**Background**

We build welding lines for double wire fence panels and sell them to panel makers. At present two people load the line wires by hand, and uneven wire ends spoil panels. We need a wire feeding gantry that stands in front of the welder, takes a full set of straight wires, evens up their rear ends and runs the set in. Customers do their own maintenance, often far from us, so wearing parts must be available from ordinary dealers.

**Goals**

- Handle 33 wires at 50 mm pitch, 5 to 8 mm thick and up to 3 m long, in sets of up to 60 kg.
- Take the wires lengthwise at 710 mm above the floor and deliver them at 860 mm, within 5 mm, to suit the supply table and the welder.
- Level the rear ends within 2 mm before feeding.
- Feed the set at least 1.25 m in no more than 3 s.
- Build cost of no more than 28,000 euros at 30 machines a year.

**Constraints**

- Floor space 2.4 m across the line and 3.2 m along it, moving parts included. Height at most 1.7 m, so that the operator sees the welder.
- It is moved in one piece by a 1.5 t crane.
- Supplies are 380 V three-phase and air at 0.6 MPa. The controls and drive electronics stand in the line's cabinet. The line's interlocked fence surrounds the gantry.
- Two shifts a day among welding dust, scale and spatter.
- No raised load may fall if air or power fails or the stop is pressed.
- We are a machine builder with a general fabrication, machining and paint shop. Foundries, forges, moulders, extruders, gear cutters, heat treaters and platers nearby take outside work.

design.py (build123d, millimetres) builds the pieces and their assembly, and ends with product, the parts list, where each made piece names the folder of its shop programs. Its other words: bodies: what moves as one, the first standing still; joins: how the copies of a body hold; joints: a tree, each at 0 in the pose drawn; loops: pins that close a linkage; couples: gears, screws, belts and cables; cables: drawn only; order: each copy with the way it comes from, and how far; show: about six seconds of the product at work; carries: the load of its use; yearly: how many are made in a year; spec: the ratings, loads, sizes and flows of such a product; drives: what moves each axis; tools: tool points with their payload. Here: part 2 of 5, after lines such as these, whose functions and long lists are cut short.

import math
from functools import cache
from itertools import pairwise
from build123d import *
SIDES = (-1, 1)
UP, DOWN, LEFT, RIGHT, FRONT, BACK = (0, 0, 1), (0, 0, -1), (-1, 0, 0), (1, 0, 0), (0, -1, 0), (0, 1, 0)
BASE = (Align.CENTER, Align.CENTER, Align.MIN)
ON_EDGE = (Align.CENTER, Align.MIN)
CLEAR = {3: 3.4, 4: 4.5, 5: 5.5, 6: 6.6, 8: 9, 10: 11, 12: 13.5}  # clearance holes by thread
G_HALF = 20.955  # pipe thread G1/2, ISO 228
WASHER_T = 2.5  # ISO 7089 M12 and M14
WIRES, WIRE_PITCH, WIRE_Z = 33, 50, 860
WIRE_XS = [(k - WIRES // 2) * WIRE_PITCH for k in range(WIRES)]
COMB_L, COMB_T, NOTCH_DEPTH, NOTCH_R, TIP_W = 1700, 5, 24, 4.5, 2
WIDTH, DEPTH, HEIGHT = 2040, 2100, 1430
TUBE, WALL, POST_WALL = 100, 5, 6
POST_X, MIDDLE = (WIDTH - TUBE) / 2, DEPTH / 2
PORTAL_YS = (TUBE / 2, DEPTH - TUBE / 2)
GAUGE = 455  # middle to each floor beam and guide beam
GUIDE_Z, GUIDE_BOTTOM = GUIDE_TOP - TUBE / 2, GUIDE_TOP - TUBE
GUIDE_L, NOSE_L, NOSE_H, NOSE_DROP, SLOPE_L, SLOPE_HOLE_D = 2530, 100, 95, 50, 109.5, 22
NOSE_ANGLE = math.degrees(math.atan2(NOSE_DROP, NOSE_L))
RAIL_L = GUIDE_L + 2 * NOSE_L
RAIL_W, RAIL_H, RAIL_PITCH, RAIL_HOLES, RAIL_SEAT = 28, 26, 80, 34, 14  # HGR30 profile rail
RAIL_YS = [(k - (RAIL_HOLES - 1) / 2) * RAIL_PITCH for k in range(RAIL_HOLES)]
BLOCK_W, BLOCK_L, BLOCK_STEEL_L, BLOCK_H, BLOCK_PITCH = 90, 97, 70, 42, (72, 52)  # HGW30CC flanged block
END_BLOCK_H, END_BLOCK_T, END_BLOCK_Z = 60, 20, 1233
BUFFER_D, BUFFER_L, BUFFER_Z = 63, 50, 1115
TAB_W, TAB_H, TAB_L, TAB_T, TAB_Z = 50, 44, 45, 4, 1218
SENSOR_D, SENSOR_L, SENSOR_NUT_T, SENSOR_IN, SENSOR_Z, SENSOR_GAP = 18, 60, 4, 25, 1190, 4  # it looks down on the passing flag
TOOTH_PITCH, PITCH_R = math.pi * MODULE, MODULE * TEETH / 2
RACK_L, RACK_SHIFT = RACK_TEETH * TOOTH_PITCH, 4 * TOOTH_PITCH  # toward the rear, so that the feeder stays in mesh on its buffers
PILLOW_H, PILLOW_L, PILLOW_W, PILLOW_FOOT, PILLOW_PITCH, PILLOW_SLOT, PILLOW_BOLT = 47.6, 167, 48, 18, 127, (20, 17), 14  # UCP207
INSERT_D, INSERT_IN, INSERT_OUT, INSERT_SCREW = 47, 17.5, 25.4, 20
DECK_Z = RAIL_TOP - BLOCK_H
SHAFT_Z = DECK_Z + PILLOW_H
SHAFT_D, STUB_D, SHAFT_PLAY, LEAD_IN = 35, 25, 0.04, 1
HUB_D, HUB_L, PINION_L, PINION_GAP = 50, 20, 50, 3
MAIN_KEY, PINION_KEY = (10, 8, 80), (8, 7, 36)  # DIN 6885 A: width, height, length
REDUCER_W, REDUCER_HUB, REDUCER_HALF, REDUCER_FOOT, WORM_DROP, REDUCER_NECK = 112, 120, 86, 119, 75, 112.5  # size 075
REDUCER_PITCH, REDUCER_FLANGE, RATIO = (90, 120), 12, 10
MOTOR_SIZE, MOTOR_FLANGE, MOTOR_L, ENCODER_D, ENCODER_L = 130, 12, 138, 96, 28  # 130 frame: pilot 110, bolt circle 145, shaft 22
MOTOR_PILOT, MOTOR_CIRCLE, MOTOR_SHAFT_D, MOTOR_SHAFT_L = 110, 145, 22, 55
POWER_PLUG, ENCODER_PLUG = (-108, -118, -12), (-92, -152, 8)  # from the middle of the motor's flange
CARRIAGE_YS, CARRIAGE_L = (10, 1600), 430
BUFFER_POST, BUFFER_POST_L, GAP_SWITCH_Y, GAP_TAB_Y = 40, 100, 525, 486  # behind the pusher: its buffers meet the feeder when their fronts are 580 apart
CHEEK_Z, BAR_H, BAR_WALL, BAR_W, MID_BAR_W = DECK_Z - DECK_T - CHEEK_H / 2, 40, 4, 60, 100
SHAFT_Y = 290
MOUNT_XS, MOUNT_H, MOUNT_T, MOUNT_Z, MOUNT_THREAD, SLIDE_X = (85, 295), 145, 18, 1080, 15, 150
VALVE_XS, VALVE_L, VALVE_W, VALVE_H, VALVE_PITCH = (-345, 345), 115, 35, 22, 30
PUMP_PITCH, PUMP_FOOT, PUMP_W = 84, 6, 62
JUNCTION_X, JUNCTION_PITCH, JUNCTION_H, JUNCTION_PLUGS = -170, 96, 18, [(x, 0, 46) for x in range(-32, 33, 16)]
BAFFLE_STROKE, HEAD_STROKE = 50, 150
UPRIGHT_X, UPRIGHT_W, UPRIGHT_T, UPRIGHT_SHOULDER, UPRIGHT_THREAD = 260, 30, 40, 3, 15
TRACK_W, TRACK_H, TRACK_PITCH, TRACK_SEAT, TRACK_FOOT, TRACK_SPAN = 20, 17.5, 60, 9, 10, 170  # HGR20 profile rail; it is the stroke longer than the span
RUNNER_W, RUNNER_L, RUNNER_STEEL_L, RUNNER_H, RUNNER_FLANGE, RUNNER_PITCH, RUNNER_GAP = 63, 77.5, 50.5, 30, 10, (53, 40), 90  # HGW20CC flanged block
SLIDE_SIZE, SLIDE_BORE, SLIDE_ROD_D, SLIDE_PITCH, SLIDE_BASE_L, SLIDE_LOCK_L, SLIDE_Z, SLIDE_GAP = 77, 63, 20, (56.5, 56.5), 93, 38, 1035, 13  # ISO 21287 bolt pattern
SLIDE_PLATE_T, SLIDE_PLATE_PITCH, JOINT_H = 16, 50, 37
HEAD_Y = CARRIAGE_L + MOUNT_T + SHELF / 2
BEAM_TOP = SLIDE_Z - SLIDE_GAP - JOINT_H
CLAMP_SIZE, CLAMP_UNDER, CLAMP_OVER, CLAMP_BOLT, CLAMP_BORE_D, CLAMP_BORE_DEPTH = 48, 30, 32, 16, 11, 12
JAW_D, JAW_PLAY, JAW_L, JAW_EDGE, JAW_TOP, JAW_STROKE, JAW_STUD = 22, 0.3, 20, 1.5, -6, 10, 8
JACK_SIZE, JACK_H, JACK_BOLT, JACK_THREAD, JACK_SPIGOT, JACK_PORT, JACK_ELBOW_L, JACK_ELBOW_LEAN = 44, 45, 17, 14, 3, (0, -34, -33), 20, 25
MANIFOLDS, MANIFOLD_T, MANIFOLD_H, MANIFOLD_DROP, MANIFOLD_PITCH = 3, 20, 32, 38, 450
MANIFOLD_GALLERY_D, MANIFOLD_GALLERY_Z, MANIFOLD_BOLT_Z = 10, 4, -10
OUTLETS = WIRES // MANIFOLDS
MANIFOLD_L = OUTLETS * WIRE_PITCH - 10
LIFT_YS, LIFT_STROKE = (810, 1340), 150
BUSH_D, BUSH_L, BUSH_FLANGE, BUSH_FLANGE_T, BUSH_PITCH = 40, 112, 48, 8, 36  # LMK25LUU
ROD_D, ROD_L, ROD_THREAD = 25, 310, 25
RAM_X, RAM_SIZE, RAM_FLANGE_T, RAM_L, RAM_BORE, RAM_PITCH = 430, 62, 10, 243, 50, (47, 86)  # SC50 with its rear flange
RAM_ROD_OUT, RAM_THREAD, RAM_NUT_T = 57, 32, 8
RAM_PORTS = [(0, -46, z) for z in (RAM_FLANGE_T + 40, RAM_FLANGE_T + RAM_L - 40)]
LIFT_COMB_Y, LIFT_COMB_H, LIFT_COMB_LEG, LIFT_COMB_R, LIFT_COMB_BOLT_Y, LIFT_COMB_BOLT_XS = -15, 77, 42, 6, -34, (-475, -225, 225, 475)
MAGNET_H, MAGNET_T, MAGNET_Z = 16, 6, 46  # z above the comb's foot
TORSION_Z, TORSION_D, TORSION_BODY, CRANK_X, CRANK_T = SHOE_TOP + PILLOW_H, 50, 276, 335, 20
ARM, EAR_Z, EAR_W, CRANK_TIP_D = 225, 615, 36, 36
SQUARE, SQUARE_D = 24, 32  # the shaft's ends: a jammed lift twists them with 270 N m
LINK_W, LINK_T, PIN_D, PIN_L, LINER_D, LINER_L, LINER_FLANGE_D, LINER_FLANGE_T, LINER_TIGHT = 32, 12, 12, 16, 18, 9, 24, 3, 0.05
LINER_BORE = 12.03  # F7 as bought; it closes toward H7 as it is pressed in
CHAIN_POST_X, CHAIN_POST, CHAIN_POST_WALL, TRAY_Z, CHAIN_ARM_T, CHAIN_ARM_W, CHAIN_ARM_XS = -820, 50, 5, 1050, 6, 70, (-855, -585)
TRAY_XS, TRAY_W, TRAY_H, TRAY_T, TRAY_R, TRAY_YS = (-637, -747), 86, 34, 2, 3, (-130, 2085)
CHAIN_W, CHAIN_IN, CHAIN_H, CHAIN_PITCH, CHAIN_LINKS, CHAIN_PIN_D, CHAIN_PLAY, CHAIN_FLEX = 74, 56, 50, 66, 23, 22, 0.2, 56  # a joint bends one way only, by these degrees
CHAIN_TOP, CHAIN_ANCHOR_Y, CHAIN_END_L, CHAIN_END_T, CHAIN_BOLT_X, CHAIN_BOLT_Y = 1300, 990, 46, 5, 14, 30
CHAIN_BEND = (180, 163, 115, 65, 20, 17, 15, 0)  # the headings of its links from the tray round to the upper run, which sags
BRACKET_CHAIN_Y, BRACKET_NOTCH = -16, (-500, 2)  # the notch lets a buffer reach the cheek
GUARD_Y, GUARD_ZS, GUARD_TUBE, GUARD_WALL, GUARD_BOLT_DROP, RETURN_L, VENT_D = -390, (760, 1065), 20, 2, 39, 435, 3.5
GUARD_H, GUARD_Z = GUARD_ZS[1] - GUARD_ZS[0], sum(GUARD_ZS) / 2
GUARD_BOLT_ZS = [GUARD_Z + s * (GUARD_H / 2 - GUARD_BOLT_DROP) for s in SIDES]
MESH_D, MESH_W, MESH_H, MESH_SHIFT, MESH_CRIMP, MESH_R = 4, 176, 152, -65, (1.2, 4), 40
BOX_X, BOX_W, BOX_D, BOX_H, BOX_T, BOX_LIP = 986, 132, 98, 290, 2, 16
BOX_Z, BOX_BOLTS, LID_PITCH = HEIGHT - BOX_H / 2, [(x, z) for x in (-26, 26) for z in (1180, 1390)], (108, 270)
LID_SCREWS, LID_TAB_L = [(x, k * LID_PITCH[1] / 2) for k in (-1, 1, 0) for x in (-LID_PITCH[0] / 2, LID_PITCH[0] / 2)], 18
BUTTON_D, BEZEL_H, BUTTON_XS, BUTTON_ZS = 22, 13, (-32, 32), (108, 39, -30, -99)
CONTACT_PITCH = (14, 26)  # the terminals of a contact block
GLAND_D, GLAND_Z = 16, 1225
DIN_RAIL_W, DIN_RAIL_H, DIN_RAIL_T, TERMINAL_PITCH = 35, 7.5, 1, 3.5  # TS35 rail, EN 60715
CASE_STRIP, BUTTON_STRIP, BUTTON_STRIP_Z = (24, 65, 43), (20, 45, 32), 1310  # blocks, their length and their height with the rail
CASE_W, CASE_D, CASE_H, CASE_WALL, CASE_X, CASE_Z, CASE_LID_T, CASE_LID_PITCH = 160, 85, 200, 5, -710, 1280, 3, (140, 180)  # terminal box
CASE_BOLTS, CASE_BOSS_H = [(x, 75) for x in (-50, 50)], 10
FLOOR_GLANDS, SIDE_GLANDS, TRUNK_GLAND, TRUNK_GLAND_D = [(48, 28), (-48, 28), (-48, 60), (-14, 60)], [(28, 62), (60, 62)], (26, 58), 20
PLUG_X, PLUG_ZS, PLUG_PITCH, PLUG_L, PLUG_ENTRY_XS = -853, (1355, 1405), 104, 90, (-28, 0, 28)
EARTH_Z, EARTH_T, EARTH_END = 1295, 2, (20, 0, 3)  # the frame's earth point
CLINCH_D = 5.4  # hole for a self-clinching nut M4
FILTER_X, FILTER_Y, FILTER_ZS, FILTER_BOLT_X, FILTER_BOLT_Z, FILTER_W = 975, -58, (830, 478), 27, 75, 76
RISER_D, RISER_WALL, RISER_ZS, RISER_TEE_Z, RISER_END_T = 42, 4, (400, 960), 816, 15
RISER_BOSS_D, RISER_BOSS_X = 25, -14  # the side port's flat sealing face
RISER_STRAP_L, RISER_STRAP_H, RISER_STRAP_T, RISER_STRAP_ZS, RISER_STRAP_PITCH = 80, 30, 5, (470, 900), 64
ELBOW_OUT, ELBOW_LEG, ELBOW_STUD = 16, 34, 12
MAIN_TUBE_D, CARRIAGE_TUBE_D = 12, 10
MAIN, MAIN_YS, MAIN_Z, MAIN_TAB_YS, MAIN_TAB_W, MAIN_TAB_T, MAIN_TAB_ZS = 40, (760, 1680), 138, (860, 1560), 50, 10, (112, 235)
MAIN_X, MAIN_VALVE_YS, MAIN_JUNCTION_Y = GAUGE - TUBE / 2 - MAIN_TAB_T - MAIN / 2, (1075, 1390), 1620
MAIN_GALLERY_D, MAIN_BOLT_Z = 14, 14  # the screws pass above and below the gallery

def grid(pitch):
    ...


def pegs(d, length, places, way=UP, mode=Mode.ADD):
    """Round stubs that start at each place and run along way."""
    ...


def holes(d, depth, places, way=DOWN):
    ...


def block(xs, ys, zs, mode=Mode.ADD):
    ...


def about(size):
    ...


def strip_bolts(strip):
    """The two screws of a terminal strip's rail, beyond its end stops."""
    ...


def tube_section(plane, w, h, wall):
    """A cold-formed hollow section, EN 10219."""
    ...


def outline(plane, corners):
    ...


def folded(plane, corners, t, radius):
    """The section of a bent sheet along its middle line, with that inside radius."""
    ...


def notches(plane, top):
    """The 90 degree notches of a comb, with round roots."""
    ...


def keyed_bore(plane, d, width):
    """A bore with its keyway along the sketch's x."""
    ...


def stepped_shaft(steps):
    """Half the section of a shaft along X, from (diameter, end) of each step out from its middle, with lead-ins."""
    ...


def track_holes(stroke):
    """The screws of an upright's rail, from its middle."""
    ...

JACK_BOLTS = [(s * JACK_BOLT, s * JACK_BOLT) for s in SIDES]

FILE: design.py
def make_lift_comb():
    """An angle with the notches in its upright leg; its back is y = 0."""
    with BuildPart() as comb:
        extrude(folded(Plane.YZ, [(-LIFT_COMB_LEG, COMB_T / 2), (-COMB_T / 2, COMB_T / 2), (-COMB_T / 2, LIFT_COMB_H)], COMB_T, LIFT_COMB_R), (COMB_L - WIRE_PITCH) / 2 + TIP_W, both=True)
        extrude(notches(Plane.XZ, LIFT_COMB_H), COMB_T, mode=Mode.SUBTRACT)
        holes(CLEAR[8], COMB_T, [(x, LIFT_COMB_BOLT_Y - LIFT_COMB_Y, COMB_T) for x in LIFT_COMB_BOLT_XS])
        holes(5, COMB_T, [(x, 0, MAGNET_Z) for x in WIRE_XS], FRONT)
    return comb.part


TORSION_STEPS = [(TORSION_D, TORSION_BODY), (SHAFT_D - SHAFT_PLAY, CRANK_X), (SQUARE_D, CRANK_X + CRANK_T + 2)]


def make_torsion_shaft():
    with BuildPart() as shaft:
        revolve(stepped_shaft(TORSION_STEPS), Axis.X)
        for s in SIDES:
            with BuildSketch(Plane.YZ.offset(s * CRANK_X)):
                Circle(TORSION_D / 2)
                Rectangle(SQUARE - SHAFT_PLAY, SQUARE - SHAFT_PLAY, mode=Mode.SUBTRACT)
            extrude(amount=s * 2 * CRANK_T, mode=Mode.SUBTRACT)
    return shaft.part


def make_crank():
    """The arm points along X."""
    with BuildPart() as crank:
        with BuildSketch():
            Circle(HUB_D / 2)
            with Locations((ARM / 2, 0)):
                SlotCenterToCenter(ARM, CRANK_TIP_D)
            RectangleRounded(SQUARE, SQUARE, 1, mode=Mode.SUBTRACT)
        extrude(amount=CRANK_T)
        holes(10, CRANK_T, [(ARM, 0, CRANK_T)])
        holes(8, HUB_D / 2, [(0, 0, CRANK_T / 2)], LEFT)
    return crank.part


def make_link():
    with BuildPart() as link:
        with BuildSketch():
            with Locations((ARM / 2, 0)):
                SlotCenterToCenter(ARM, LINK_W)
        extrude(amount=LINK_T)
        with Locations((0, 0, LINK_T), (ARM, 0, LINK_T)):
            Hole(LINER_D / 2)
    return link.part


def make_liner():
    """A catalogue flanged bush, pressed into a link; the flange's back is z = 0."""
    r = (LINER_D + LINER_TIGHT) / 2
    with BuildPart() as liner:
        revolve(outline(Plane.XZ, [(LINER_BORE / 2, -LINER_FLANGE_T), (LINER_FLANGE_D / 2, -LINER_FLANGE_T), (LINER_FLANGE_D / 2, 0), (r, 0), (r, LINER_L - 0.5), (r - 0.5, LINER_L), (LINER_BORE / 2, LINER_L)]), Axis.Z)
    return liner.part


# ---- Chain trays


def make_chain_post():
    """It hangs from a top beam; the rear one carries the frame's earth point."""
    with BuildPart() as post:
        extrude(tube_section(Plane.XY.offset(TRAY_Z), CHAIN_POST, CHAIN_POST, CHAIN_POST_WALL), HEIGHT - TUBE - TRAY_Z)
        holes(5, CHAIN_POST_WALL, [(0, CHAIN_POST / 2, EARTH_Z)], FRONT)
    return post.part


def make_chain_arm():
    with BuildPart() as arm:
        with BuildSketch():
            RectangleRounded(CHAIN_ARM_XS[1] - CHAIN_ARM_XS[0], CHAIN_ARM_W, 3)
        extrude(amount=CHAIN_ARM_T)
    return arm.part


def make_tray():
    """Along Y, drawn at its y."""
    half = (TRAY_W - TRAY_T) / 2
    with BuildPart() as tray:
        extrude(folded(Plane.XZ.offset(-TRAY_YS[0]), [(-half, TRAY_H), (-half, TRAY_T / 2), (half, TRAY_T / 2), (half, TRAY_H)], TRAY_T, TRAY_R), TRAY_YS[1] - TRAY_YS[0], dir=BACK)
        holes(CLEAR[6], TRAY_T, [(s * CHAIN_BOLT_X, CHAIN_ANCHOR_Y, TRAY_T) for s in SIDES])
    return tray.part


# ---- Guard


def mitred(length, hollow=True):
    """A guard member along X with both ends mitred; its long side is +Y."""
    half = GUARD_TUBE / 2
    extrude(outline(Plane.XY, [(-length / 2, half), (GUARD_TUBE - length / 2, -half), (length / 2 - GUARD_TUBE, -half), (length / 2, half)]), half, both=True)
    if hollow:
        extrude(tube_section(Plane.YZ, GUARD_TUBE, GUARD_TUBE, GUARD_WALL), length / 2, both=True, mode=Mode.INTERSECT)


def make_guard_rail():
    with BuildPart() as rail:
        mitred(WIDTH)
    return rail.part


def make_return_rail():
    with BuildPart() as rail:
        mitred(RETURN_L)
    return rail.part


def make_guard_upright():
    """Solid bar, which the bolts can't crush; drilled both ways, so that it serves the guard and its returns."""
    with BuildPart() as upright:
        mitred(GUARD_H, hollow=False)
        holes(CLEAR[6], GUARD_TUBE, [(z - GUARD_Z, 0, GUARD_TUBE / 2) for z in GUARD_BOLT_ZS])
        holes(CLEAR[6], GUARD_TUBE, [(z - GUARD_Z, GUARD_TUBE / 2, 0) for z in GUARD_BOLT_ZS], FRONT)
    return upright.part


def make_guard_stile():
    with BuildPart() as stile:
        extrude(tube_section(Plane.XY, GUARD_TUBE, GUARD_TUBE, GUARD_WALL), GUARD_H / 2 - GUARD_TUBE, both=True)
        holes(VENT_D, GUARD_WALL, [(0, GUARD_TUBE / 2, 0)], FRONT)  # vent
    return stile.part


# ---- Button box and air riser


def make_box_body():
    """Back and sides; the back lies on y = 0."""
    half = (BOX_W - BOX_T) / 2
    with BuildPart() as body:
        extrude(folded(Plane.XY, [(-half, -BOX_D), (-half, -BOX_T / 2), (half, -BOX_T / 2), (half, -BOX_D)], BOX_T, BOX_T), BOX_H / 2, both=True)
        holes(CLEAR[5], BOX_T, [(POST_X + x - BOX_X, 0, z - BOX_Z) for x, z in BOX_BOLTS], FRONT)
        holes(CLEAR[4], BOX_T, [(0, 0, BUTTON_STRIP_Z - BOX_Z + z) for z in strip_bolts(BUTTON_STRIP)], FRONT)
        holes(GLAND_D + 0.5, BOX_T, [(POST_X - BOX_X, 0, GLAND_Z - BOX_Z)], FRONT)
    return body.part


def make_box_end():
    """Floor or roof, with a lip for the lid's screws; its outside is z = 0."""
    half = BOX_W / 2 - BOX_T
    with BuildPart() as end:
        extrude(folded(Plane.YZ, [(-BOX_T, BOX_T / 2), (BOX_T / 2 - BOX_D, BOX_T / 2), (BOX_T / 2 - BOX_D, BOX_LIP)], BOX_T, BOX_T), half, both=True)
        for s in SIDES:
            extrude(outline(Plane.XY, [(s * half, -BOX_T), (s * (half - BOX_T), -BOX_T), (s * half, -2 * BOX_T)]), BOX_T, dir=UP, mode=Mode.SUBTRACT)
        holes(CLINCH_D, BOX_T, [(s * LID_PITCH[0] / 2, -BOX_D, (BOX_H - LID_PITCH[1]) / 2) for s in SIDES], BACK)
    return end.part


def make_lid_tab():
    """It takes one of the lid's two middle screws, at its origin; its -X edge is welded to the box's side."""
    wall = (LID_PITCH[0] - BOX_W) / 2 + BOX_T
    with BuildPart() as tab:
        block((wall, wall + LID_TAB_L), about(BOX_LIP), (0, BOX_T))
        holes(CLINCH_D, BOX_T, [(0, 0, 0)], UP)
    return tab.part


BUTTONS = [(x, z) for z in BUTTON_ZS for x in BUTTON_XS]


def make_box_lid():
    with BuildPart() as lid:
        with BuildSketch():
            RectangleRounded(BOX_W, BOX_H, 2)
            with Locations(BUTTONS):
                Circle((BUTTON_D + 0.5) / 2, mode=Mode.SUBTRACT)  # IEC 60947-5-1, 22 mm
            with Locations(LID_SCREWS):
                Circle(CLEAR[4] / 2, mode=Mode.SUBTRACT)
        extrude(amount=BOX_T)
    return lid.part


def make_riser():
    with BuildPart() as riser:
        with BuildSketch(Plane.XY.offset(RISER_ZS[0])):
            Circle(RISER_D / 2)
            Circle(RISER_D / 2 - RISER_WALL, mode=Mode.SUBTRACT)
        extrude(amount=RISER_ZS[1] - RISER_ZS[0])
        holes(RISER_BOSS_D, RISER_D / 2, [(0, 0, RISER_TEE_Z)], LEFT)
    return riser.part


def riser_port(d):
    """A weld-in port M16 x 1.5, ISO 9974: the fitting's ring seals on its flat face."""
    with BuildPart() as port:
        Cylinder(d / 2, RISER_END_T, align=BASE)
        chamfer(port.edges().sort_by(Axis.Z)[-1], LEAD_IN)
        with Locations((0, 0, RISER_END_T)):
            Hole(16 / 2)
    return port.part


def make_riser_end():
    return riser_port(RISER_D)


def make_riser_boss():
    return riser_port(RISER_BOSS_D)


def make_riser_strap():
    with BuildPart() as strap:
        with BuildSketch():
            RectangleRounded(RISER_STRAP_L, RISER_STRAP_H, 3)
            with GridLocations(RISER_STRAP_PITCH, 0, 2, 1):
                Circle(CLEAR[6] / 2, mode=Mode.SUBTRACT)
        extrude(amount=RISER_STRAP_T)
    return strap.part


def make_main_tab():
    """It hangs from the right floor beam and carries the air main, whose middle is y = 0."""
    with BuildPart() as tab:
        with BuildSketch():
            with Locations((0, MAIN_TAB_ZS[0] - MAIN_Z)):
                RectangleRounded(MAIN_TAB_W, MAIN_TAB_ZS[1] - MAIN_TAB_ZS[0], 3, align=ON_EDGE)
        extrude(amount=MAIN_TAB_T)
        holes(6, MAIN_TAB_T, [(0, s * MAIN_BOLT_Z, MAIN_TAB_T) for s in SIDES])
    return tab.part


# ---- Standard parts

HEAD_D = {3: 5.5, 4: 7, 5: 8.5, 6: 10, 8: 13, 10: 16}
SOCKET = {3: 2.5, 4: 3, 5: 4, 6: 5, 8: 6, 10: 8}


def hexagon(across, z=0):
    with BuildSketch(Plane.XY.offset(z)) as shape:
        RegularPolygon(across / 2, 6, major_radius=False)
    return shape.sketch


@cache
def make_cap_screw(d, length):
    with BuildPart() as screw:
        Cylinder(HEAD_D[d] / 2, d, align=BASE)
        pegs(d, length, [(0, 0, 0)], DOWN)
        extrude(hexagon(SOCKET[d], d), -0.55 * d, mode=Mode.SUBTRACT)
    return screw.part


@cache
def make_button_screw(d, length):
    with BuildPart() as screw:
        revolve(outline(Plane.XZ, [(0, -length), (d / 2, -length), (d / 2, 0), (0.95 * d, 0), (0.95 * d, 0.15 * d), (0.45 * d, 0.55 * d), (0, 0.55 * d)]), Axis.Z)
        extrude(hexagon(0.6 * d, 0.55 * d), -0.35 * d, mode=Mode.SUBTRACT)
    return screw.part


@cache
def make_set_screw(d, length):
    with BuildPart() as screw:
        pegs(d, length, [(0, 0, 0)], DOWN)
        extrude(hexagon(d / 2), -0.4 * min(length, 1.5 * d), mode=Mode.SUBTRACT)
    return screw.part


def make_stud():
    with BuildPart() as stud:
        pegs(6, 2 * JAW_STUD, [(0, 0, 0)], DOWN)
    return stud.part


def make_hex_bolt(d, across, head, length):
    with BuildPart() as bolt:
        extrude(hexagon(across), head)
        pegs(d, length, [(0, 0, 0)], DOWN)
    return bolt.part


@cache
def make_nut(d, across, t):
    with BuildPart() as nut:
        extrude(hexagon(across), t)
        holes(d, t, [(0, 0, t)])
    return nut.part


@cache
def make_lock_nut(d, across, t, height):
    with BuildPart() as nut:
        extrude(hexagon(across), t)
        Cylinder(0.45 * across, height, align=BASE)
        Hole(d / 2)
    return nut.part


def make_clinch_nut():
    with BuildPart() as nut:
        pegs(7.9, 2, [(0, 0, 0)])
        pegs(CLINCH_D, 0.9, [(0, 0, 0)], DOWN)
        Hole(4 / 2)
    return nut.part


def make_washer(d):
    with BuildPart() as washer:
        Cylinder(d, WASHER_T, align=BASE)
        Hole((d + 1) / 2)
    return washer.part


def make_key(key):
    with BuildPart() as bar:
        with BuildSketch():
            SlotOverall(key[2], key[0])
        extrude(amount=key[1])
    return bar.part


def make_shoulder_screw():
    """ISO 7379, 12 f9 x 16 with M10; its shoulder seats on z = 0."""
    with BuildPart() as screw:
        pegs(10, 16, [(0, 0, 0)], DOWN)
        pegs(PIN_D - 0.04, PIN_L, [(0, 0, 0)])
        pegs(18, 9, [(0, 0, PIN_L)])
        extrude(hexagon(6, PIN_L + 9), -5, mode=Mode.SUBTRACT)
    return screw.part


# ---- Bought units


def rail_section(w, h, play=0):
    """A profile rail that hangs from z = 0; the balls run in its waist."""
    half = [(w / 2, 0), (w / 2, -0.27 * h), (0.36 * w, -0.42 * h), (0.36 * w, -0.58 * h), (w / 2, -0.73 * h), (w / 2, -h - play)]
    return outline(Plane.XZ, [(x + play, z) for x, z in half] + [(-x - play, z) for x, z in reversed(half)])


def make_rail():
    with BuildPart() as rail:
        extrude(rail_section(RAIL_W, RAIL_H), RAIL_L / 2, both=True)
        with Locations(*[Plane((0, y, -RAIL_H), z_dir=DOWN) for y in RAIL_YS]):
            CounterBoreHole(CLEAR[8] / 2, 7, RAIL_H - RAIL_SEAT)
    return rail.part


def make_guide_block():
    with BuildPart() as runner:
        block(about(BLOCK_W), about(BLOCK_STEEL_L), (-BLOCK_H, 16 - BLOCK_H))
        block(about(60), about(BLOCK_STEEL_L), (-BLOCK_H, -6))
        block(about(58), about(BLOCK_L), (1 - BLOCK_H, -7))  # end caps with wipers
        extrude(rail_section(RAIL_W, RAIL_H, 0.05), BLOCK_L, both=True, mode=Mode.SUBTRACT)
        holes(10, 16, [(x, y, -BLOCK_H) for x, y in grid(BLOCK_PITCH)], UP)
    return runner.part


def make_track(stroke):
    with BuildPart() as rail:
        extrude(rail_section(TRACK_W, TRACK_H), (TRACK_SPAN + stroke) / 2, both=True)
        with Locations(*[Plane((0, y, -TRACK_H), z_dir=DOWN) for y in track_holes(stroke)]):
            CounterBoreHole(3, 4.75, TRACK_H - TRACK_SEAT)
    return rail.part


def make_runner():
    """It is screwed down from the rail's side, by M5 screws that pass through its M6 holes."""
    with BuildPart() as runner:
        block(about(RUNNER_W), about(RUNNER_STEEL_L), (-RUNNER_H, RUNNER_FLANGE - RUNNER_H))
        block(about(44), about(RUNNER_STEEL_L), (-RUNNER_H, -4.6))
        block(about(42), about(RUNNER_L), (1 - RUNNER_H, -5))  # end caps with wipers
        extrude(rail_section(TRACK_W, TRACK_H, 0.05), RUNNER_L, both=True, mode=Mode.SUBTRACT)
        holes(5.3, RUNNER_FLANGE, [(x, y, -RUNNER_H) for x, y in grid(RUNNER_PITCH)], UP)
    return runner.part


def make_buffer():
    with BuildPart() as buffer:
        Cylinder(BUFFER_D / 2, BUFFER_L, align=BASE)
        fillet(buffer.edges().sort_by(Axis.Z)[-1], 10)
        pegs(12, 12, [(0, 0, 0)], DOWN)
    return buffer.part


def make_pillow_block():
    """Its bore is the X axis."""
    with BuildPart() as housing:
        with BuildSketch(Plane.XY.offset(-PILLOW_H)):
            RectangleRounded(PILLOW_W, PILLOW_L, 14)
        extrude(amount=PILLOW_FOOT)
        with BuildSketch(Plane.YZ):
            Circle(45.5)
            Polygon((-50, -PILLOW_H), (50, -PILLOW_H), (43, -12), (-43, -12), align=None)
        extrude(amount=15.5, both=True)
        pegs(7, 12, [(0, 0, 44)])  # grease nipple
        holes(72.1, 20, [(-10, 0, 0)], RIGHT)
        holes(66, PILLOW_W, [(-PILLOW_W / 2, 0, 0)], RIGHT)
        with BuildSketch(Plane.XY.offset(-PILLOW_H)):
            with GridLocations(0, PILLOW_PITCH, 1, 2):
                SlotOverall(*PILLOW_SLOT, rotation=90)
        extrude(amount=PILLOW_FOOT, mode=Mode.SUBTRACT)
    return housing.part


def make_bearing_insert():
    with BuildPart() as insert:
        pegs(INSERT_D, INSERT_IN + INSERT_OUT, [(-INSERT_IN, 0, 0)], RIGHT)
        pegs(72, 19.9, [(-9.95, 0, 0)], RIGHT)
        holes(SHAFT_D, INSERT_IN + INSERT_OUT, [(-INSERT_IN, 0, 0)], RIGHT)
        holes(6, INSERT_D / 2, [(INSERT_SCREW, 0, 0)], UP)
    return insert.part


MOTOR_BOLTS = grid([MOTOR_CIRCLE / math.sqrt(2)] * 2)
WHEEL_D, WHEEL_W, WORM_D, WORM_L, QUILL_D = 118, 30, 31, 70, 36


def make_reducer():
    """The output is the X axis; the worm lies under it and takes the motor on its -Y end."""
    half = REDUCER_W / 2
    with BuildPart() as case:
        with BuildSketch(Plane.YZ):
            with Locations((0, -REDUCER_FOOT)):
                RectangleRounded(2 * REDUCER_HALF, REDUCER_FOOT + REDUCER_HALF, 8, align=ON_EDGE)
        extrude(amount=half, both=True)
        for s in SIDES:  # recessed flanks round the bearing bosses
            with BuildSketch(Plane.YZ.offset(s * half)):
                with Locations((0, 22 - REDUCER_FOOT)):
                    RectangleRounded(2 * REDUCER_HALF - 20, REDUCER_FOOT + REDUCER_HALF - 32, 6, align=ON_EDGE)
                Circle(52, mode=Mode.SUBTRACT)
                with PolarLocations(57.5, 8, 22.5):
                    Circle(9, mode=Mode.SUBTRACT)
            extrude(amount=-s * 16, mode=Mode.SUBTRACT)
            holes(6.8, 12, [(s * half, *list(at.position)[:2]) for at in PolarLocations(57.5, 8, 22.5).local_locations], (-s, 0, 0))
        with Locations([(x, y, 38) for x in range(-27, 28, 9) for y in about(2 * REDUCER_HALF)]):  # cooling fins
            Box(5.5, 20, 84, mode=Mode.SUBTRACT)
        with Locations([(x, 0, REDUCER_HALF) for x in range(-27, 28, 9)]):
            Box(5.5, 140, 20, mode=Mode.SUBTRACT)
        holes(11, 12, [(s * 45, -REDUCER_HALF, z) for s in SIDES for z in (60, 20)], BACK)
        pegs(86, REDUCER_NECK - REDUCER_HALF, [(0, -REDUCER_NECK, -WORM_DROP)], BACK)
        with BuildSketch(Plane.XZ.offset(REDUCER_NECK)):
            with Locations((0, -WORM_DROP)):
                RectangleRounded(MOTOR_SIZE, MOTOR_SIZE, 10)
        extrude(amount=-14)
        holes(MOTOR_PILOT, 6, [(0, -REDUCER_NECK, -WORM_DROP)], BACK)
        holes(8, 14, [(x, -REDUCER_NECK, z - WORM_DROP) for x, z in MOTOR_BOLTS], BACK)
        holes(11.5, REDUCER_FLANGE, [(x, y, -REDUCER_FOOT) for x, y in grid(REDUCER_PITCH)], UP)
        with Locations([(math.copysign(half, x), y, REDUCER_FLANGE - REDUCER_FOOT) for x, y in grid(REDUCER_PITCH)]):  # room for the nuts
            Box(50, 32, 34, align=BASE, mode=Mode.SUBTRACT)
        holes(50.1, REDUCER_W, [(-half, 0, 0)], RIGHT)
        holes(WHEEL_D + 10, WHEEL_W + 0.2, [(-WHEEL_W / 2 - 0.1, 0, 0)], RIGHT)
        holes(QUILL_D + 0.1, REDUCER_NECK + WORM_L, [(0, -REDUCER_NECK, -WORM_DROP)], BACK)
        holes(QUILL_D + 12, 16.2, [(0, WORM_L - 26.1, -WORM_DROP)], BACK)
    return case.part


def make_worm_wheel():
    with BuildPart() as wheel:
        pegs(50, REDUCER_HUB, [(-REDUCER_HUB / 2, 0, 0)], RIGHT)
        pegs(WHEEL_D, WHEEL_W, [(-WHEEL_W / 2, 0, 0)], RIGHT)
        extrude(keyed_bore(Plane((0, 0, 0), UP, RIGHT), SHAFT_D, MAIN_KEY[0]), REDUCER_HUB, both=True, mode=Mode.SUBTRACT)
    return wheel.part


def make_worm():
    """Along Y from the motor's flange, with a keyed quill for the motor's shaft."""
    with BuildPart() as worm:
        pegs(QUILL_D, 58, [(0, 7, 0)], BACK)
        pegs(WORM_D, REDUCER_NECK + WORM_L - 75, [(0, 65, 0)], BACK)
        pegs(QUILL_D + 11.9, 16, [(0, REDUCER_NECK + WORM_L - 26, 0)], BACK)
        extrude(keyed_bore(Plane((0, 0, 0), UP, BACK), MOTOR_SHAFT_D, 6), MOTOR_SHAFT_L + 2, mode=Mode.SUBTRACT)
    return worm.part


def make_servo():
    """Its flange is y = 0 and its body lies toward -Y."""
    with BuildPart() as servo:
        with BuildSketch(Plane.XZ):
            RectangleRounded(MOTOR_SIZE, MOTOR_SIZE, 10)
        extrude(amount=MOTOR_FLANGE)
        with BuildSketch(Plane.XZ.offset(MOTOR_FLANGE)) as body:
            Rectangle(MOTOR_SIZE - 2, MOTOR_SIZE - 2)
            chamfer(body.vertices(), 24)
            with Locations(MOTOR_BOLTS):
                Circle(11, mode=Mode.SUBTRACT)
        extrude(amount=MOTOR_L - MOTOR_FLANGE)
        pegs(ENCODER_D, ENCODER_L, [(0, -MOTOR_L, 0)], FRONT)
        fillet(servo.edges().sort_by(Axis.Y)[0], 5)
        with BuildSketch(Plane.XZ.offset(MOTOR_L + ENCODER_L)):  # the encoder's cover
            RectangleRounded(58, 62, 6)
        extrude(amount=6)
        pegs(MOTOR_PILOT, 5, [(0, 0, 0)], BACK)
        for plug, d in ((POWER_PLUG, 34), (ENCODER_PLUG, 24)):  # keyed round plugs with their coupling nuts
            pegs(d - 8, -plug[0] - 40, [plug], RIGHT)
            pegs(d, 24, [(plug[0] + 10, *plug[1:])], RIGHT)
        holes(CLEAR[8], MOTOR_FLANGE, [(x, 0, z) for x, z in MOTOR_BOLTS], FRONT)
        holes(MOTOR_SHAFT_D + 0.1, MOTOR_L + 15, [(0, 5, 0)], FRONT)
        holes(71, 80.2, [(0, -29.9, 0)], FRONT)
    return servo.part


def make_servo_rotor():
    with BuildPart() as rotor:
        pegs(MOTOR_SHAFT_D, MOTOR_SHAFT_L + MOTOR_L + 8, [(0, MOTOR_SHAFT_L, 0)], FRONT)
        pegs(70, 80, [(0, -30, 0)], FRONT)
        block(about(6), (12, MOTOR_SHAFT_L - 3), (0, MOTOR_SHAFT_D / 2 + 2.5))
    return rotor.part


def slide_ports(stroke):
    """The mouths of a slide cylinder's elbows, at its cap end and its rod end; they point along -X."""
    return [(-24, SLIDE_SIZE / 2 + 14, z) for z in (SLIDE_BASE_L + stroke - 12, SLIDE_LOCK_L + 12)]


def make_slide_body(stroke):
    """A compact cylinder with an air cushion at each end. It stands on its rod lock, which a spring sets whenever both ports are vented."""
    with BuildPart() as body:
        with BuildSketch():
            RectangleRounded(SLIDE_SIZE, SLIDE_SIZE, 6)
        extrude(amount=SLIDE_LOCK_L)
        with BuildSketch(Plane.XY.offset(SLIDE_LOCK_L)) as section:
            Rectangle(SLIDE_SIZE, SLIDE_SIZE)
            chamfer(section.vertices(), 5)
            with Locations([(x, -SLIDE_SIZE / 2) for x in (-20, 20)]):  # grooves for the reed switches
                Rectangle(5, 8, mode=Mode.SUBTRACT)
        extrude(amount=SLIDE_BASE_L + stroke - SLIDE_LOCK_L)
        pegs(22, 10, [(0, SLIDE_SIZE / 2, SLIDE_LOCK_L / 2)], BACK)  # the lock's hand release
        pegs(14, 24, slide_ports(stroke), RIGHT)
        pegs(18, 24, [(0, SLIDE_SIZE / 2, z) for _, _, z in slide_ports(stroke)], BACK)
        holes(SLIDE_ROD_D + 0.1, SLIDE_LOCK_L + 14, [(0, 0, 0)], UP)
        holes(SLIDE_BORE, 20 + stroke, [(0, 0, SLIDE_LOCK_L + 14)], UP)
        holes(8, 18, [(x, y, 0) for x, y in grid(SLIDE_PITCH)], UP)
    return body.part


def make_slide_rod(stroke):
    piston = SLIDE_LOCK_L + 14 + stroke
    with BuildPart() as rod:
        pegs(SLIDE_ROD_D, SLIDE_GAP + piston, [(0, 0, -SLIDE_GAP)])
        pegs(SLIDE_BORE - 0.1, 20, [(0, 0, piston)])
        holes(10, 16, [(0, 0, -SLIDE_GAP)], UP)
        with Locations([(x, 0, -SLIDE_GAP) for x in about(SLIDE_ROD_D)]):  # spanner flats
            Box(3, SLIDE_ROD_D, 8, align=BASE, mode=Mode.SUBTRACT)
    return rod.part


def make_slide_plate():
    """A floating joint on its flange, which lies on z = 0; its stud is free by 1 mm and 5 degrees, and the piston rod is turned onto it."""
    with BuildPart() as joint:
        Box(SLIDE_PLATE_PITCH + 20, 40, SLIDE_PLATE_T, align=BASE)
        pegs(36, JOINT_H, [(0, 0, 0)])
        pegs(10, 12, [(0, 0, JOINT_H)])
        holes(CLEAR[6], SLIDE_PLATE_T, [(x, 0, 0) for x in about(SLIDE_PLATE_PITCH)], UP)
    return joint.part


JACK_ELBOW = Vector(UP).rotate(Axis.Y, JACK_ELBOW_LEAN)


def make_jack_body():
    """A clamp's compact cylinder; it hangs from z = 0, and its spigot enters the jaw's bore."""
    with BuildPart() as body:
        with BuildSketch():
            RectangleRounded(JACK_SIZE, JACK_SIZE, 4)
        extrude(amount=-JACK_H)
        pegs(JAW_D - 0.05, JACK_SPIGOT, [(0, 0, 0)])
        pegs(13, 19, [(0, -JACK_SIZE / 2, JACK_PORT[2])], FRONT)  # push-in elbow at the cap end
        pegs(10, JACK_ELBOW_L, [JACK_PORT], JACK_ELBOW)
        holes(12.1, JACK_SPIGOT + 16, [(0, 0, JACK_SPIGOT)])
        holes(32, 12 + JAW_STROKE, [(0, 0, -16)])
        holes(CLEAR[5], JACK_H, [(x, y, 0) for x, y in JACK_BOLTS])
    return body.part


def make_jack_rod():
    """Its tapped end is z = 0."""
    piston = CLAMP_UNDER + JAW_TOP - JAW_L + 16 + JAW_STROKE
    with BuildPart() as rod:
        pegs(12, piston, [(0, 0, 0)], DOWN)
        pegs(31.9, 12, [(0, 0, -piston)], DOWN)
        holes(6, JAW_STUD + 4, [(0, 0, 0)])
    return rod.part


OUTLET_XS = [(k - OUTLETS // 2) * WIRE_PITCH for k in range(OUTLETS)]
OUTLET = (-MANIFOLD_T - 10, -14)  # y and z of the tubes' ends
MANIFOLD_INLETS = [(s * WIRE_PITCH / 2, -MANIFOLD_T - 12, MANIFOLD_GALLERY_Z) for s in SIDES]


def make_manifold():
    """Its back is y = 0; each outlet has a push-in elbow that points down. The screws pass under the gallery, whose ends are plugged."""
    with BuildPart() as manifold:
        block(about(MANIFOLD_L), (-MANIFOLD_T, 0), about(MANIFOLD_H))
        pegs(13, 17, [(x, -MANIFOLD_T, MANIFOLD_GALLERY_Z) for x in OUTLET_XS], FRONT)
        pegs(10, MANIFOLD_GALLERY_Z - OUTLET[1], [(x, *OUTLET) for x in OUTLET_XS])
        pegs(14, 12, MANIFOLD_INLETS, BACK)
        holes(MANIFOLD_GALLERY_D, MANIFOLD_L - 20, [(10 - MANIFOLD_L / 2, -MANIFOLD_T / 2, MANIFOLD_GALLERY_Z)], RIGHT)
        holes(6, 12 + MANIFOLD_T / 2, MANIFOLD_INLETS, BACK)
        holes(5, 24, [(x, -MANIFOLD_T / 2, MANIFOLD_GALLERY_Z) for x in OUTLET_XS], FRONT)
        holes(4, MANIFOLD_GALLERY_Z - OUTLET[1], [(x, *OUTLET) for x in OUTLET_XS], UP)
        holes(CLEAR[5], MANIFOLD_T, [(s * MANIFOLD_PITCH / 2, 0, MANIFOLD_BOLT_Z) for s in SIDES], FRONT)
    return manifold.part


VALVE_PORTS, VALVE_PLUG = [(x, VALVE_W / 2 + 14, VALVE_H / 2) for x in (-28, -16, 0, 12)], (42, 0, VALVE_H + 24)  # twin fittings on A and on B
VALVE_INLETS = [(x, 0, VALVE_H + 14) for x in (-29, 0)]


def make_valve():
    with BuildPart() as valve:
        block((-VALVE_L / 2 + 20, VALVE_L / 2), about(VALVE_W), (0, VALVE_H))
        block((VALVE_PLUG[0] - 12, VALVE_PLUG[0] + 12), about(24), (VALVE_H, VALVE_PLUG[2]))
        pegs(13, 14, VALVE_PORTS, FRONT)
        pegs(15, 14, VALVE_INLETS, DOWN)
        holes(CLEAR[4], VALVE_H, [(s * VALVE_PITCH / 2, 0, 0) for s in SIDES], UP)
    return valve.part


def make_junction():
    """A passive box for the valves' and reed switches' leads, with its five keyed M12 plugs."""
    with BuildPart() as junction:
        with BuildSketch():
            RectangleRounded(JUNCTION_PITCH + 12, 24, 4)
        extrude(amount=JUNCTION_H)
        pegs(14, JUNCTION_PLUGS[0][2], JUNCTION_PLUGS, DOWN)
        holes(CLEAR[4], JUNCTION_H, [(s * JUNCTION_PITCH / 2, 0, 0) for s in SIDES], UP)
    return junction.part


def make_pump():
    with BuildPart() as pump:
        block(about(PUMP_PITCH + 16), about(44), (0, PUMP_FOOT))
        block(about(PUMP_W), about(44), (PUMP_FOOT, 34))
        pegs(44, 62, [(0, 0, 34)])
        pegs(8, 18, [(0, 0, 96)])
        pegs(26, 8, [(0, 0, 114)])
        holes(CLEAR[4], PUMP_FOOT, [(s * PUMP_PITCH / 2, 0, 0) for s in SIDES], UP)
    return pump.part


def make_ram_body():
    """A tie-rod cylinder on its rear flange."""
    with BuildPart() as body:
        Box(RAM_PITCH[0] + 18, RAM_PITCH[1] + 18, RAM_FLANGE_T, align=BASE)
        for z in (RAM_FLANGE_T, RAM_FLANGE_T + RAM_L - 28):
            with BuildSketch(Plane.XY.offset(z)):
                RectangleRounded(RAM_SIZE, RAM_SIZE, 6)
            extrude(amount=28)
        pegs(RAM_BORE + 5, RAM_L, [(0, 0, RAM_FLANGE_T)])
        pegs(7, RAM_L, [(x, y, RAM_FLANGE_T) for x, y in grid((48, 48))])
        pegs(38, 15, [(0, 0, RAM_FLANGE_T + RAM_L)])
        for (x, y, z), way in zip(RAM_PORTS, (DOWN, UP)):  # elbows with flow controls and pilot checks, each with a button that bleeds it
            pegs(12, 26, [(x, y, z)], way)
            pegs(16, 24, [(x, y - 8, z + way[2] * 26)], BACK)
            pegs(7, 5, [(x, y - 8, z + way[2] * 26)], FRONT)
        holes(RAM_BORE, LIFT_STROKE + 37, [(0, 0, RAM_FLANGE_T + 28)], UP)
        holes(20.1, 43, [(0, 0, RAM_FLANGE_T + RAM_L + 15)])
        holes(CLEAR[8], RAM_FLANGE_T, [(x, y, 0) for x, y in grid(RAM_PITCH)], UP)
    return body.part


def make_ram_rod():
    shoulder = RAM_FLANGE_T + RAM_L + RAM_ROD_OUT - RAM_THREAD
    with BuildPart() as rod:
        pegs(RAM_BORE - 0.1, 37, [(0, 0, RAM_FLANGE_T + 28)])
        pegs(20, shoulder - RAM_FLANGE_T - 28, [(0, 0, RAM_FLANGE_T + 28)])
        pegs(16, RAM_THREAD, [(0, 0, shoulder)])
    return rod.part

def make_ball_bush():
    with BuildPart() as bush:
        with BuildSketch():
            RectangleRounded(BUSH_FLANGE, BUSH_FLANGE, 5)
        extrude(amount=BUSH_FLANGE_T)
        pegs(BUSH_D - 0.02, BUSH_L - BUSH_FLANGE_T, [(0, 0, 0)], DOWN)
        holes(ROD_D + 0.04, BUSH_L, [(0, 0, BUSH_FLANGE_T)])
        holes(CLEAR[5], BUSH_FLANGE_T, [(x, y, 0) for x, y in grid((BUSH_PITCH, BUSH_PITCH))], UP)
    return bush.part


def make_magnet_bar():
    with BuildPart() as bar:
        block(about(OUTLETS * WIRE_PITCH - 4), (-MAGNET_T, 0), about(MAGNET_H))
        holes(CLEAR[5], MAGNET_T, [(x, 0, 0) for x in OUTLET_XS], FRONT)
    return bar.part


def chain_bars(inside):
    """The two cross bars of a link that lies along Y."""
    for s in SIDES:
        block((-inside, inside), (18, CHAIN_PITCH - 18), (s * (CHAIN_H / 2 - 5), s * (CHAIN_H / 2 - 1)))


def chain_plates(length, inside, outside):
    for s in SIDES:
        with BuildSketch(Plane.YZ.offset(s * inside)) as plate:
            with Locations((length / 2, 0)):
                SlotCenterToCenter(length, CHAIN_H)
        extrude(plate.sketch, s * (outside - inside))


def chain_pivots(ys):
    for s in SIDES:
        pegs(CHAIN_PIN_D - CHAIN_PLAY, (CHAIN_W - CHAIN_IN) / 2 - 1, [(s * CHAIN_IN / 2, y, 0) for y in ys], (s, 0, 0))


CHAIN_LAP = (CHAIN_W + CHAIN_IN) / 4


def make_outer_link():
    with BuildPart() as link:
        chain_plates(CHAIN_PITCH, CHAIN_LAP, CHAIN_W / 2)
        chain_bars(CHAIN_LAP)
        holes(CHAIN_PIN_D, CHAIN_W, [(-CHAIN_W / 2, y, 0) for y in (0, CHAIN_PITCH)], RIGHT)
    return link.part


def make_inner_link():
    with BuildPart() as link:
        chain_plates(CHAIN_PITCH, CHAIN_IN / 2, CHAIN_LAP - CHAIN_PLAY)
        chain_bars(CHAIN_IN / 2)
        chain_pivots((0, CHAIN_PITCH))
    return link.part


def make_chain_end():
    """The bracket at either end of a drag chain; its pivot is the X axis and its foot lies below."""
    with BuildPart() as end:
        with BuildSketch(Plane.YZ):
            Circle(CHAIN_H / 2)
            Rectangle(CHAIN_END_L, CHAIN_H, align=(Align.MIN, Align.CENTER))
        extrude(amount=CHAIN_LAP - CHAIN_PLAY, both=True)
        block(about(CHAIN_IN), (-CHAIN_H, 16), about(CHAIN_H), Mode.SUBTRACT)
        block(about(CHAIN_IN), (0, CHAIN_END_L), (CHAIN_END_T - CHAIN_H / 2, CHAIN_H / 2), Mode.SUBTRACT)
        chain_pivots([0])
        holes(CLEAR[6], CHAIN_END_T, [(s * CHAIN_BOLT_X, CHAIN_BOLT_Y, -CHAIN_H / 2) for s in SIDES], UP)
    return end.part


def make_mesh(side):
    """One bay of crimped wire mesh, woven over and under, with two more crimps between crossings."""
    xs, zs = sorted((side * GUARD_TUBE / 2, side * (WIDTH / 2 - GUARD_TUBE))), about(GUARD_H - 2 * GUARD_TUBE)
    with BuildPart() as mesh:
        wires = []
        for lean in SIDES:
            for k in range(math.floor((xs[0] - MESH_SHIFT) / MESH_W), math.ceil((xs[1] - MESH_SHIFT) / MESH_W) + 1):
                crimp = lambda n: lean * (-1) ** (k + n) * MESH_CRIMP[n % 3 > 0]
                with BuildLine() as wire:
                    FilletPolyline(*[(MESH_SHIFT + k * MESH_W + lean * n * MESH_W / 6, crimp(n), n * MESH_H / 6) for n in range(-6, 7)], radius=MESH_R)
                with BuildSketch(Plane(wire.line @ 0, z_dir=wire.line % 0)):
                    Circle(MESH_D / 2)
                wires.append(sweep(mode=Mode.PRIVATE))
        add(wires)
        block(xs, about(GUARD_TUBE), zs, Mode.INTERSECT)
        add(mesh.solids().sort_by(SortBy.VOLUME)[-1], mode=Mode.REPLACE)
    return mesh.part


def make_sensor():
    with BuildPart() as sensor:
        pegs(SENSOR_D, SENSOR_L, [(0, 0, 0)], DOWN)
        pegs(9, 8, [(0, 0, -SENSOR_L)], DOWN)
    return sensor.part


def make_button(kind):
    """A 22 mm panel device on its bezel; the panel's face is z = 0."""
    with BuildPart() as button:
        pegs(30, BEZEL_H, [(0, 0, 0)])
        if kind == "selector":  # its key
            with BuildSketch(Plane.YZ):
                with Locations((0, BEZEL_H + 10)):
                    RectangleRounded(22, 24, 6)
                with Locations((0, BEZEL_H + 16)):
                    Circle(2.5, mode=Mode.SUBTRACT)
            extrude(amount=2.5, both=True)
        else:
            pegs({"stop": 32, "lamp": 27, "push": 24}[kind], {"stop": 14, "lamp": 12, "push": 4}[kind], [(0, 0, BEZEL_H)])
            fillet(button.edges().sort_by(Axis.Z)[-1], 1 if kind == "push" else 6)
        pegs(BUTTON_D, 14, [(0, 0, 0)], DOWN)
    return button.part


def make_contact_block():
    with BuildPart() as contacts:
        pegs(29, 10, [(0, 0, 0)], DOWN)
        block(about(30), about(40), (-10, -46))
        holes(BUTTON_D, 14, [(0, 0, 0)])
        holes(6, 3, [(x, y, -46) for x, y in grid(CONTACT_PITCH)], UP)
    return contacts.part


def make_terminal_strip(strip):
    """Along X on its length of top-hat rail, between two end stops."""
    count, length, height = strip
    half = [(12.5, DIN_RAIL_T), (12.5, DIN_RAIL_H), (DIN_RAIL_W / 2, DIN_RAIL_H), (DIN_RAIL_W / 2, DIN_RAIL_H - DIN_RAIL_T), (13.5, DIN_RAIL_H - DIN_RAIL_T), (13.5, 0)]
    with BuildPart() as row:
        extrude(outline(Plane.YZ, half + [(-y, z) for y, z in reversed(half)]), strip_bolts(strip)[1] + 6, both=True)
        with Locations((0, 0, DIN_RAIL_H)):
            with GridLocations(TERMINAL_PITCH, 0, count, 1):
                Box(TERMINAL_PITCH - 0.3, length, height - DIN_RAIL_H, align=BASE)
            with GridLocations(count * TERMINAL_PITCH + 6, 0, 2, 1):
                Box(5, 44, 24, align=BASE)
        holes(CLEAR[4], DIN_RAIL_T, [(x, 0, 0) for x in strip_bolts(strip)], UP)
    return row.part


def make_grommet(d, wall):
    """It lines a hole of that diameter in a wall whose face is z = 0."""
    bore, seat, lip = d / 2 - 2.5, d / 2, d / 2 + 1
    with BuildPart() as grommet:
        revolve(outline(Plane.XZ, [(bore, 1.5), (lip + 1, 1.5), (lip + 1, 0), (seat, 0), (seat, -wall), (lip, -wall), (seat - 1, -wall - 3), (bore, -wall - 3)]), Axis.Z)
    return grommet.part


def make_earth_lug():
    with BuildPart() as lug:
        Cylinder(5, EARTH_T, align=BASE)
        block((0, 10), about(6), (0, EARTH_T))
        pegs(5.6, 12, [EARTH_END], LEFT)
        Hole(CLEAR[5] / 2)
    return lug.part


def make_gland(d=GLAND_D):
    with BuildPart() as gland:
        extrude(hexagon(d + 4), 5)
        pegs(d + 2, 16, [(0, 0, 5)])
        pegs(d, 10, [(0, 0, 0)], DOWN)
        holes(d - 6, 31, [(0, 0, 21)])
    return gland.part


CASE_ENTRIES = [((x, y, -CASE_H / 2), DOWN) for x, y in FLOOR_GLANDS] + [((CASE_W / 2, y, z), RIGHT) for y, z in SIDE_GLANDS]
TRUNK_ENTRY = (*TRUNK_GLAND, -CASE_H / 2)


def make_terminal_box():
    """Its back is y = 0 and its lid lies toward +Y. Each cable has a tapped entry of its own."""
    with BuildPart() as case:
        with BuildSketch(Plane.XZ):
            RectangleRounded(CASE_W, CASE_H, 5)
        extrude(amount=-CASE_D)
        block(about(CASE_W - 2 * CASE_WALL), (CASE_WALL, CASE_D), about(CASE_H - 2 * CASE_WALL), Mode.SUBTRACT)
        pegs(12, CASE_D, [(x, 0, z) for x, z in grid(CASE_LID_PITCH)], BACK)
        pegs(12, CASE_BOSS_H, [(x, 0, 0) for x in strip_bolts(CASE_STRIP)], BACK)
        holes(4, 12, [(x, CASE_D, z) for x, z in grid(CASE_LID_PITCH)], FRONT)
        holes(4, CASE_BOSS_H - 1, [(x, CASE_BOSS_H, 0) for x in strip_bolts(CASE_STRIP)], FRONT)
        holes(CLEAR[5], CASE_WALL, [(x, 0, z) for x, z in CASE_BOLTS], BACK)
        for at, way in CASE_ENTRIES:
            holes(GLAND_D, CASE_WALL, [at], -Vector(way))
        holes(TRUNK_GLAND_D, CASE_WALL, [TRUNK_ENTRY], UP)
    return case.part


def make_terminal_lid():
    with BuildPart() as lid:
        with BuildSketch(Plane.XZ):
            RectangleRounded(CASE_W, CASE_H, 5)
            with Locations(grid(CASE_LID_PITCH)):
                Circle(CLEAR[4] / 2, mode=Mode.SUBTRACT)
        extrude(amount=-CASE_LID_T)
    return lid.part


def make_line_connector():
    """A heavy-duty plug for the line's cabinet on its parking base: hood of size 16 B with three M20 entries."""
    with BuildPart() as plug:
        block(about(PLUG_PITCH + 14), (0, 4), about(44))
        block(about(94), (4, PLUG_L - 20), about(43))
        pegs(24, PLUG_L, [(x, 0, 0) for x in PLUG_ENTRY_XS], BACK)
        holes(CLEAR[5], 4, [(x, 0, 0) for x in about(PLUG_PITCH)], BACK)
    return plug.part


def make_filter():
    """The ports lie on the X axis."""
    with BuildPart() as body:
        with BuildSketch() as section:
            Rectangle(70, 70)
            chamfer(section.vertices(), 10)
        extrude(amount=24, both=True)
        revolve(outline(Plane.XZ, [(0, -24), (35, -24), (35, -44), (31, -46), (29, -122), (22, -132), (8, -132), (8, -150), (0, -150)]), Axis.Z)
        with Locations((0, 0, -88)), PolarLocations(31, 4):  # windows in the bowl's guard
            Box(8, 11, 52, mode=Mode.SUBTRACT)
        with Locations([(0, 0, z) for z in range(-112, -57, 9)]), PolarLocations(32, 4, 45):  # grip ribs between them
            Box(7, 20, 3, mode=Mode.SUBTRACT)
        block(about(14), (-41, -28), (-58, -30))  # the bowl's latch
        pegs(28, FILTER_W, [(-FILTER_W / 2, 0, 0)], RIGHT)
        holes(G_HALF, FILTER_W, [(-FILTER_W / 2, 0, 0)], RIGHT)
    return body.part


def make_filter_knob():
    """Bonnet, knob and wall bracket."""
    with BuildPart() as knob:
        revolve(outline(Plane.XZ, [(0, 24), (34, 24), (34, 34), (27, 38), (27, 50), (23, 52), (22, 104), (19, 107), (0, 107)]), Axis.Z)
        block(about(78), (-20, -FILTER_Y), (34, 37))
        block(about(78), (-FILTER_Y - 3, -FILTER_Y), (34, FILTER_BOLT_Z + 12))
        holes(CLEAR[6], 3, [(s * FILTER_BOLT_X, -FILTER_Y, FILTER_BOLT_Z) for s in SIDES], FRONT)
    return knob.part


def make_gauge():
    with BuildPart() as gauge:
        pegs(14, 8, [(0, -35, 0)], FRONT)
        pegs(52, 28, [(0, -43, 0)], FRONT)
        holes(45, 3, [(0, -71, 0)], BACK)
    return gauge.part


def make_gauge_dial():
    with BuildPart() as dial:
        pegs(45, 2, [(0, -68, 0)], FRONT)
    return dial.part


def make_push_elbow(stud, tube=MAIN_TUBE_D):
    """Screwed in along -Z; the hose leaves along X."""
    with BuildPart() as elbow:
        pegs(stud, ELBOW_STUD, [(0, 0, 0)], DOWN)
        extrude(hexagon(24), 6)
        pegs(20, ELBOW_OUT + 5, [(0, 0, 6)])
        pegs(tube + 7, ELBOW_LEG, [(0, 0, ELBOW_OUT)], RIGHT)
        holes(tube - 2, ELBOW_OUT + ELBOW_STUD, [(0, 0, ELBOW_OUT)])
        holes(tube - 2, ELBOW_LEG, [(0, 0, ELBOW_OUT)], RIGHT)
    return elbow.part


def make_inlet_elbow():
    """Screwed in along -Z; its G1/2 coupling points along X."""
    with BuildPart() as elbow:
        with BuildLine(Plane.XZ):
            FilletPolyline((0, 0), (0, 32), (45, 32), radius=24)
        with BuildSketch():
            Circle(19)
        sweep()
        pegs(46, 8, [(0, 0, 0)])
        pegs(46, 8, [(38, 0, 32)], RIGHT)
        pegs(28, 34, [(46, 0, 32)], RIGHT)
        pegs(16, ELBOW_STUD, [(0, 0, 0)], DOWN)
        holes(11, 32 + ELBOW_STUD, [(0, 0, 32)])
        holes(18, 80, [(0, 0, 32)], RIGHT)
    return elbow.part


MAIN_PORTS = [(-MAIN / 2 - 36, y, -30) for y in (790, 1020, 1330, 1660)]  # inlet, front lift, rear lift, pusher
MAIN_TAPS = [(0, y + s * pitch / 2, MAIN / 2) for y, pitch in ((MAIN_VALVE_YS[0], VALVE_PITCH), (MAIN_VALVE_YS[1], VALVE_PITCH), (MAIN_JUNCTION_Y, JUNCTION_PITCH)) for s in SIDES]


def make_air_main():
    """Along Y, drawn at its y; the gallery's ends are plugged."""
    with BuildPart() as main:
        block(about(MAIN), MAIN_YS, about(MAIN))
        pegs(21, 48, [(-MAIN / 2, y, 0) for _, y, _ in MAIN_PORTS], LEFT)
        pegs(19, 30, MAIN_PORTS)
        holes(MAIN_GALLERY_D, MAIN_YS[1] - MAIN_YS[0] - 24, [(0, MAIN_YS[0] + 12, 0)], BACK)
        holes(10, MAIN / 2 + 43, [(0, y, 0) for _, y, _ in MAIN_PORTS], LEFT)
        holes(8, 30, MAIN_PORTS, UP)
        holes(CLEAR[6], MAIN, [(-MAIN / 2, y, s * MAIN_BOLT_Z) for y in MAIN_TAB_YS for s in SIDES], RIGHT)
        holes(4, 10, MAIN_TAPS)
    return main.part


# ---- Where each copy stands. Copies that belong to a carriage, lift or guide beam are listed unit by unit.


def aim(at, way, along=None):
    """A place whose Z points along way, and whose X along the other vector."""
    return Plane(origin=at, x_dir=along, z_dir=way).location


def within(frames, places):
    return [frame * place for frame in frames for place in places]


def chain_headings(k, travel=0):
    """The heading of each link of a drag chain, from its anchor on, when its carriage has run so far: 180 in the tray, 0 in the upper run.
    The bend rolls along the chain until the last link reaches the carriage, and swells until it reaches the carriage's height."""
    reach = CARRIAGE_YS[k] + travel + BRACKET_CHAIN_Y - CHAIN_ANCHOR_Y
    rise = CHAIN_TOP - TRAY_Z - TRAY_T - CHAIN_H
    lying, swell, last = CHAIN_LINKS / 2, 0, len(CHAIN_BEND) - 1
    for _ in range(30):
        spots = [min(max(n - lying, 0), last) for n in range(CHAIN_LINKS)]
        plain = [CHAIN_BEND[int(t)] + t % 1 * (CHAIN_BEND[math.ceil(t)] - CHAIN_BEND[int(t)]) for t in spots]
        headings = [a + swell * math.sin(math.radians(2 * a)) for a in plain]
        lying += (sum(math.cos(math.radians(a)) for a in headings) - reach / CHAIN_PITCH) / 2
        swell += 20 * (rise / CHAIN_PITCH - sum(math.sin(math.radians(a)) for a in headings))
    return headings


def chain_pivot_places(k):
    """Each pivot of a drag chain as drawn, from its anchor on, with Y along the link that starts there; the last is the carriage's."""
    at, places = Vector(TRAY_XS[k], CHAIN_ANCHOR_Y - CHAIN_BOLT_Y, TRAY_Z + TRAY_T + CHAIN_H / 2), []
    for heading in chain_headings(k):
        places.append(Pos(at) * Rot(heading, 0, 0))
        at += Vector(BACK).rotate(Axis.X, heading) * CHAIN_PITCH
    return places + [Pos(at)]


HALF_TURN = Rot(0, 0, 180)
BOTH = [HALF_TURN, Location()]  # left, right
POSTS = [(s * POST_X, y) for y in PORTAL_YS for s in SIDES]
GUIDES = [Pos(-GAUGE, MIDDLE), Pos(GAUGE, MIDDLE) * HALF_TURN]
GUIDE_ENDS = within(GUIDES, [Pos(0, -GUIDE_L / 2), HALF_TURN * Pos(0, -GUIDE_L / 2)])
END_FACE = -NOSE_L - END_BLOCK_T
RACK_SEATS = within([Pos(0, RACK_SHIFT)], GUIDES)
NOSE_COVERS = within(GUIDE_ENDS, [Pos(0, 0, GUIDE_BOTTOM + NOSE_H) * Rot(NOSE_ANGLE, 0, 0)])
TABS = [Pos(GAUGE + (TUBE + TAB_W) / 2, MIDDLE, TAB_Z) * turn * Pos(0, END_FACE - GUIDE_L / 2) for turn in BOTH[::-1]]  # front, rear
HANGERS = [Pos(s * GAUGE, y) for s in SIDES for y in PORTAL_YS]
CARRIAGES = [Pos(0, y) for y in CARRIAGE_YS]
DECKS = [Pos(s * GAUGE, CARRIAGE_L / 2, DECK_Z) * turn for s, turn in zip(SIDES, BOTH)]
AXLES = within(CARRIAGES, [Pos(0, SHAFT_Y, SHAFT_Z)])
PHASES = [math.degrees(((y + SHAFT_Y - MIDDLE + TOOTH_PITCH / 2) % TOOTH_PITCH - TOOTH_PITCH / 2) / PITCH_R) for y in CARRIAGE_YS]  # a tooth stands in a gap of the rack
SHAFTS = [axle * Rot(phase, 0, 0) for axle, phase in zip(AXLES, PHASES)]
MOTORS = within(AXLES, [Pos(0, -REDUCER_NECK, -WORM_DROP)])
STROKES = (BAFFLE_STROKE, HEAD_STROKE)
SLIDES = within(CARRIAGES, [Pos(s * SLIDE_X, HEAD_Y, SLIDE_Z) for s in SIDES])
MOUNTS = within(CARRIAGES, [aim((s * SLIDE_X, CARRIAGE_L + MOUNT_T, MOUNT_Z), BACK, (s, 0, 0)) for s in SIDES])
HEAD_BEAMS = within(CARRIAGES, [Pos(0, HEAD_Y, BEAM_TOP)])
TRACKS = [[beam * aim((s * UPRIGHT_X, -UPRIGHT_T / 2, TRACK_FOOT + (TRACK_SPAN + stroke) / 2), BACK, LEFT) for s in SIDES] for beam, stroke in zip(HEAD_BEAMS, STROKES)]
BUFFER_POSTS = [CARRIAGES[0] * aim((s * GAUGE, CARRIAGE_L, CHEEK_Z), BACK, RIGHT) for s in SIDES]
GAP_TAB = CARRIAGES[0] * aim((GAUGE, GAP_TAB_Y, CHEEK_Z - BUFFER_POST / 2), BACK, RIGHT)
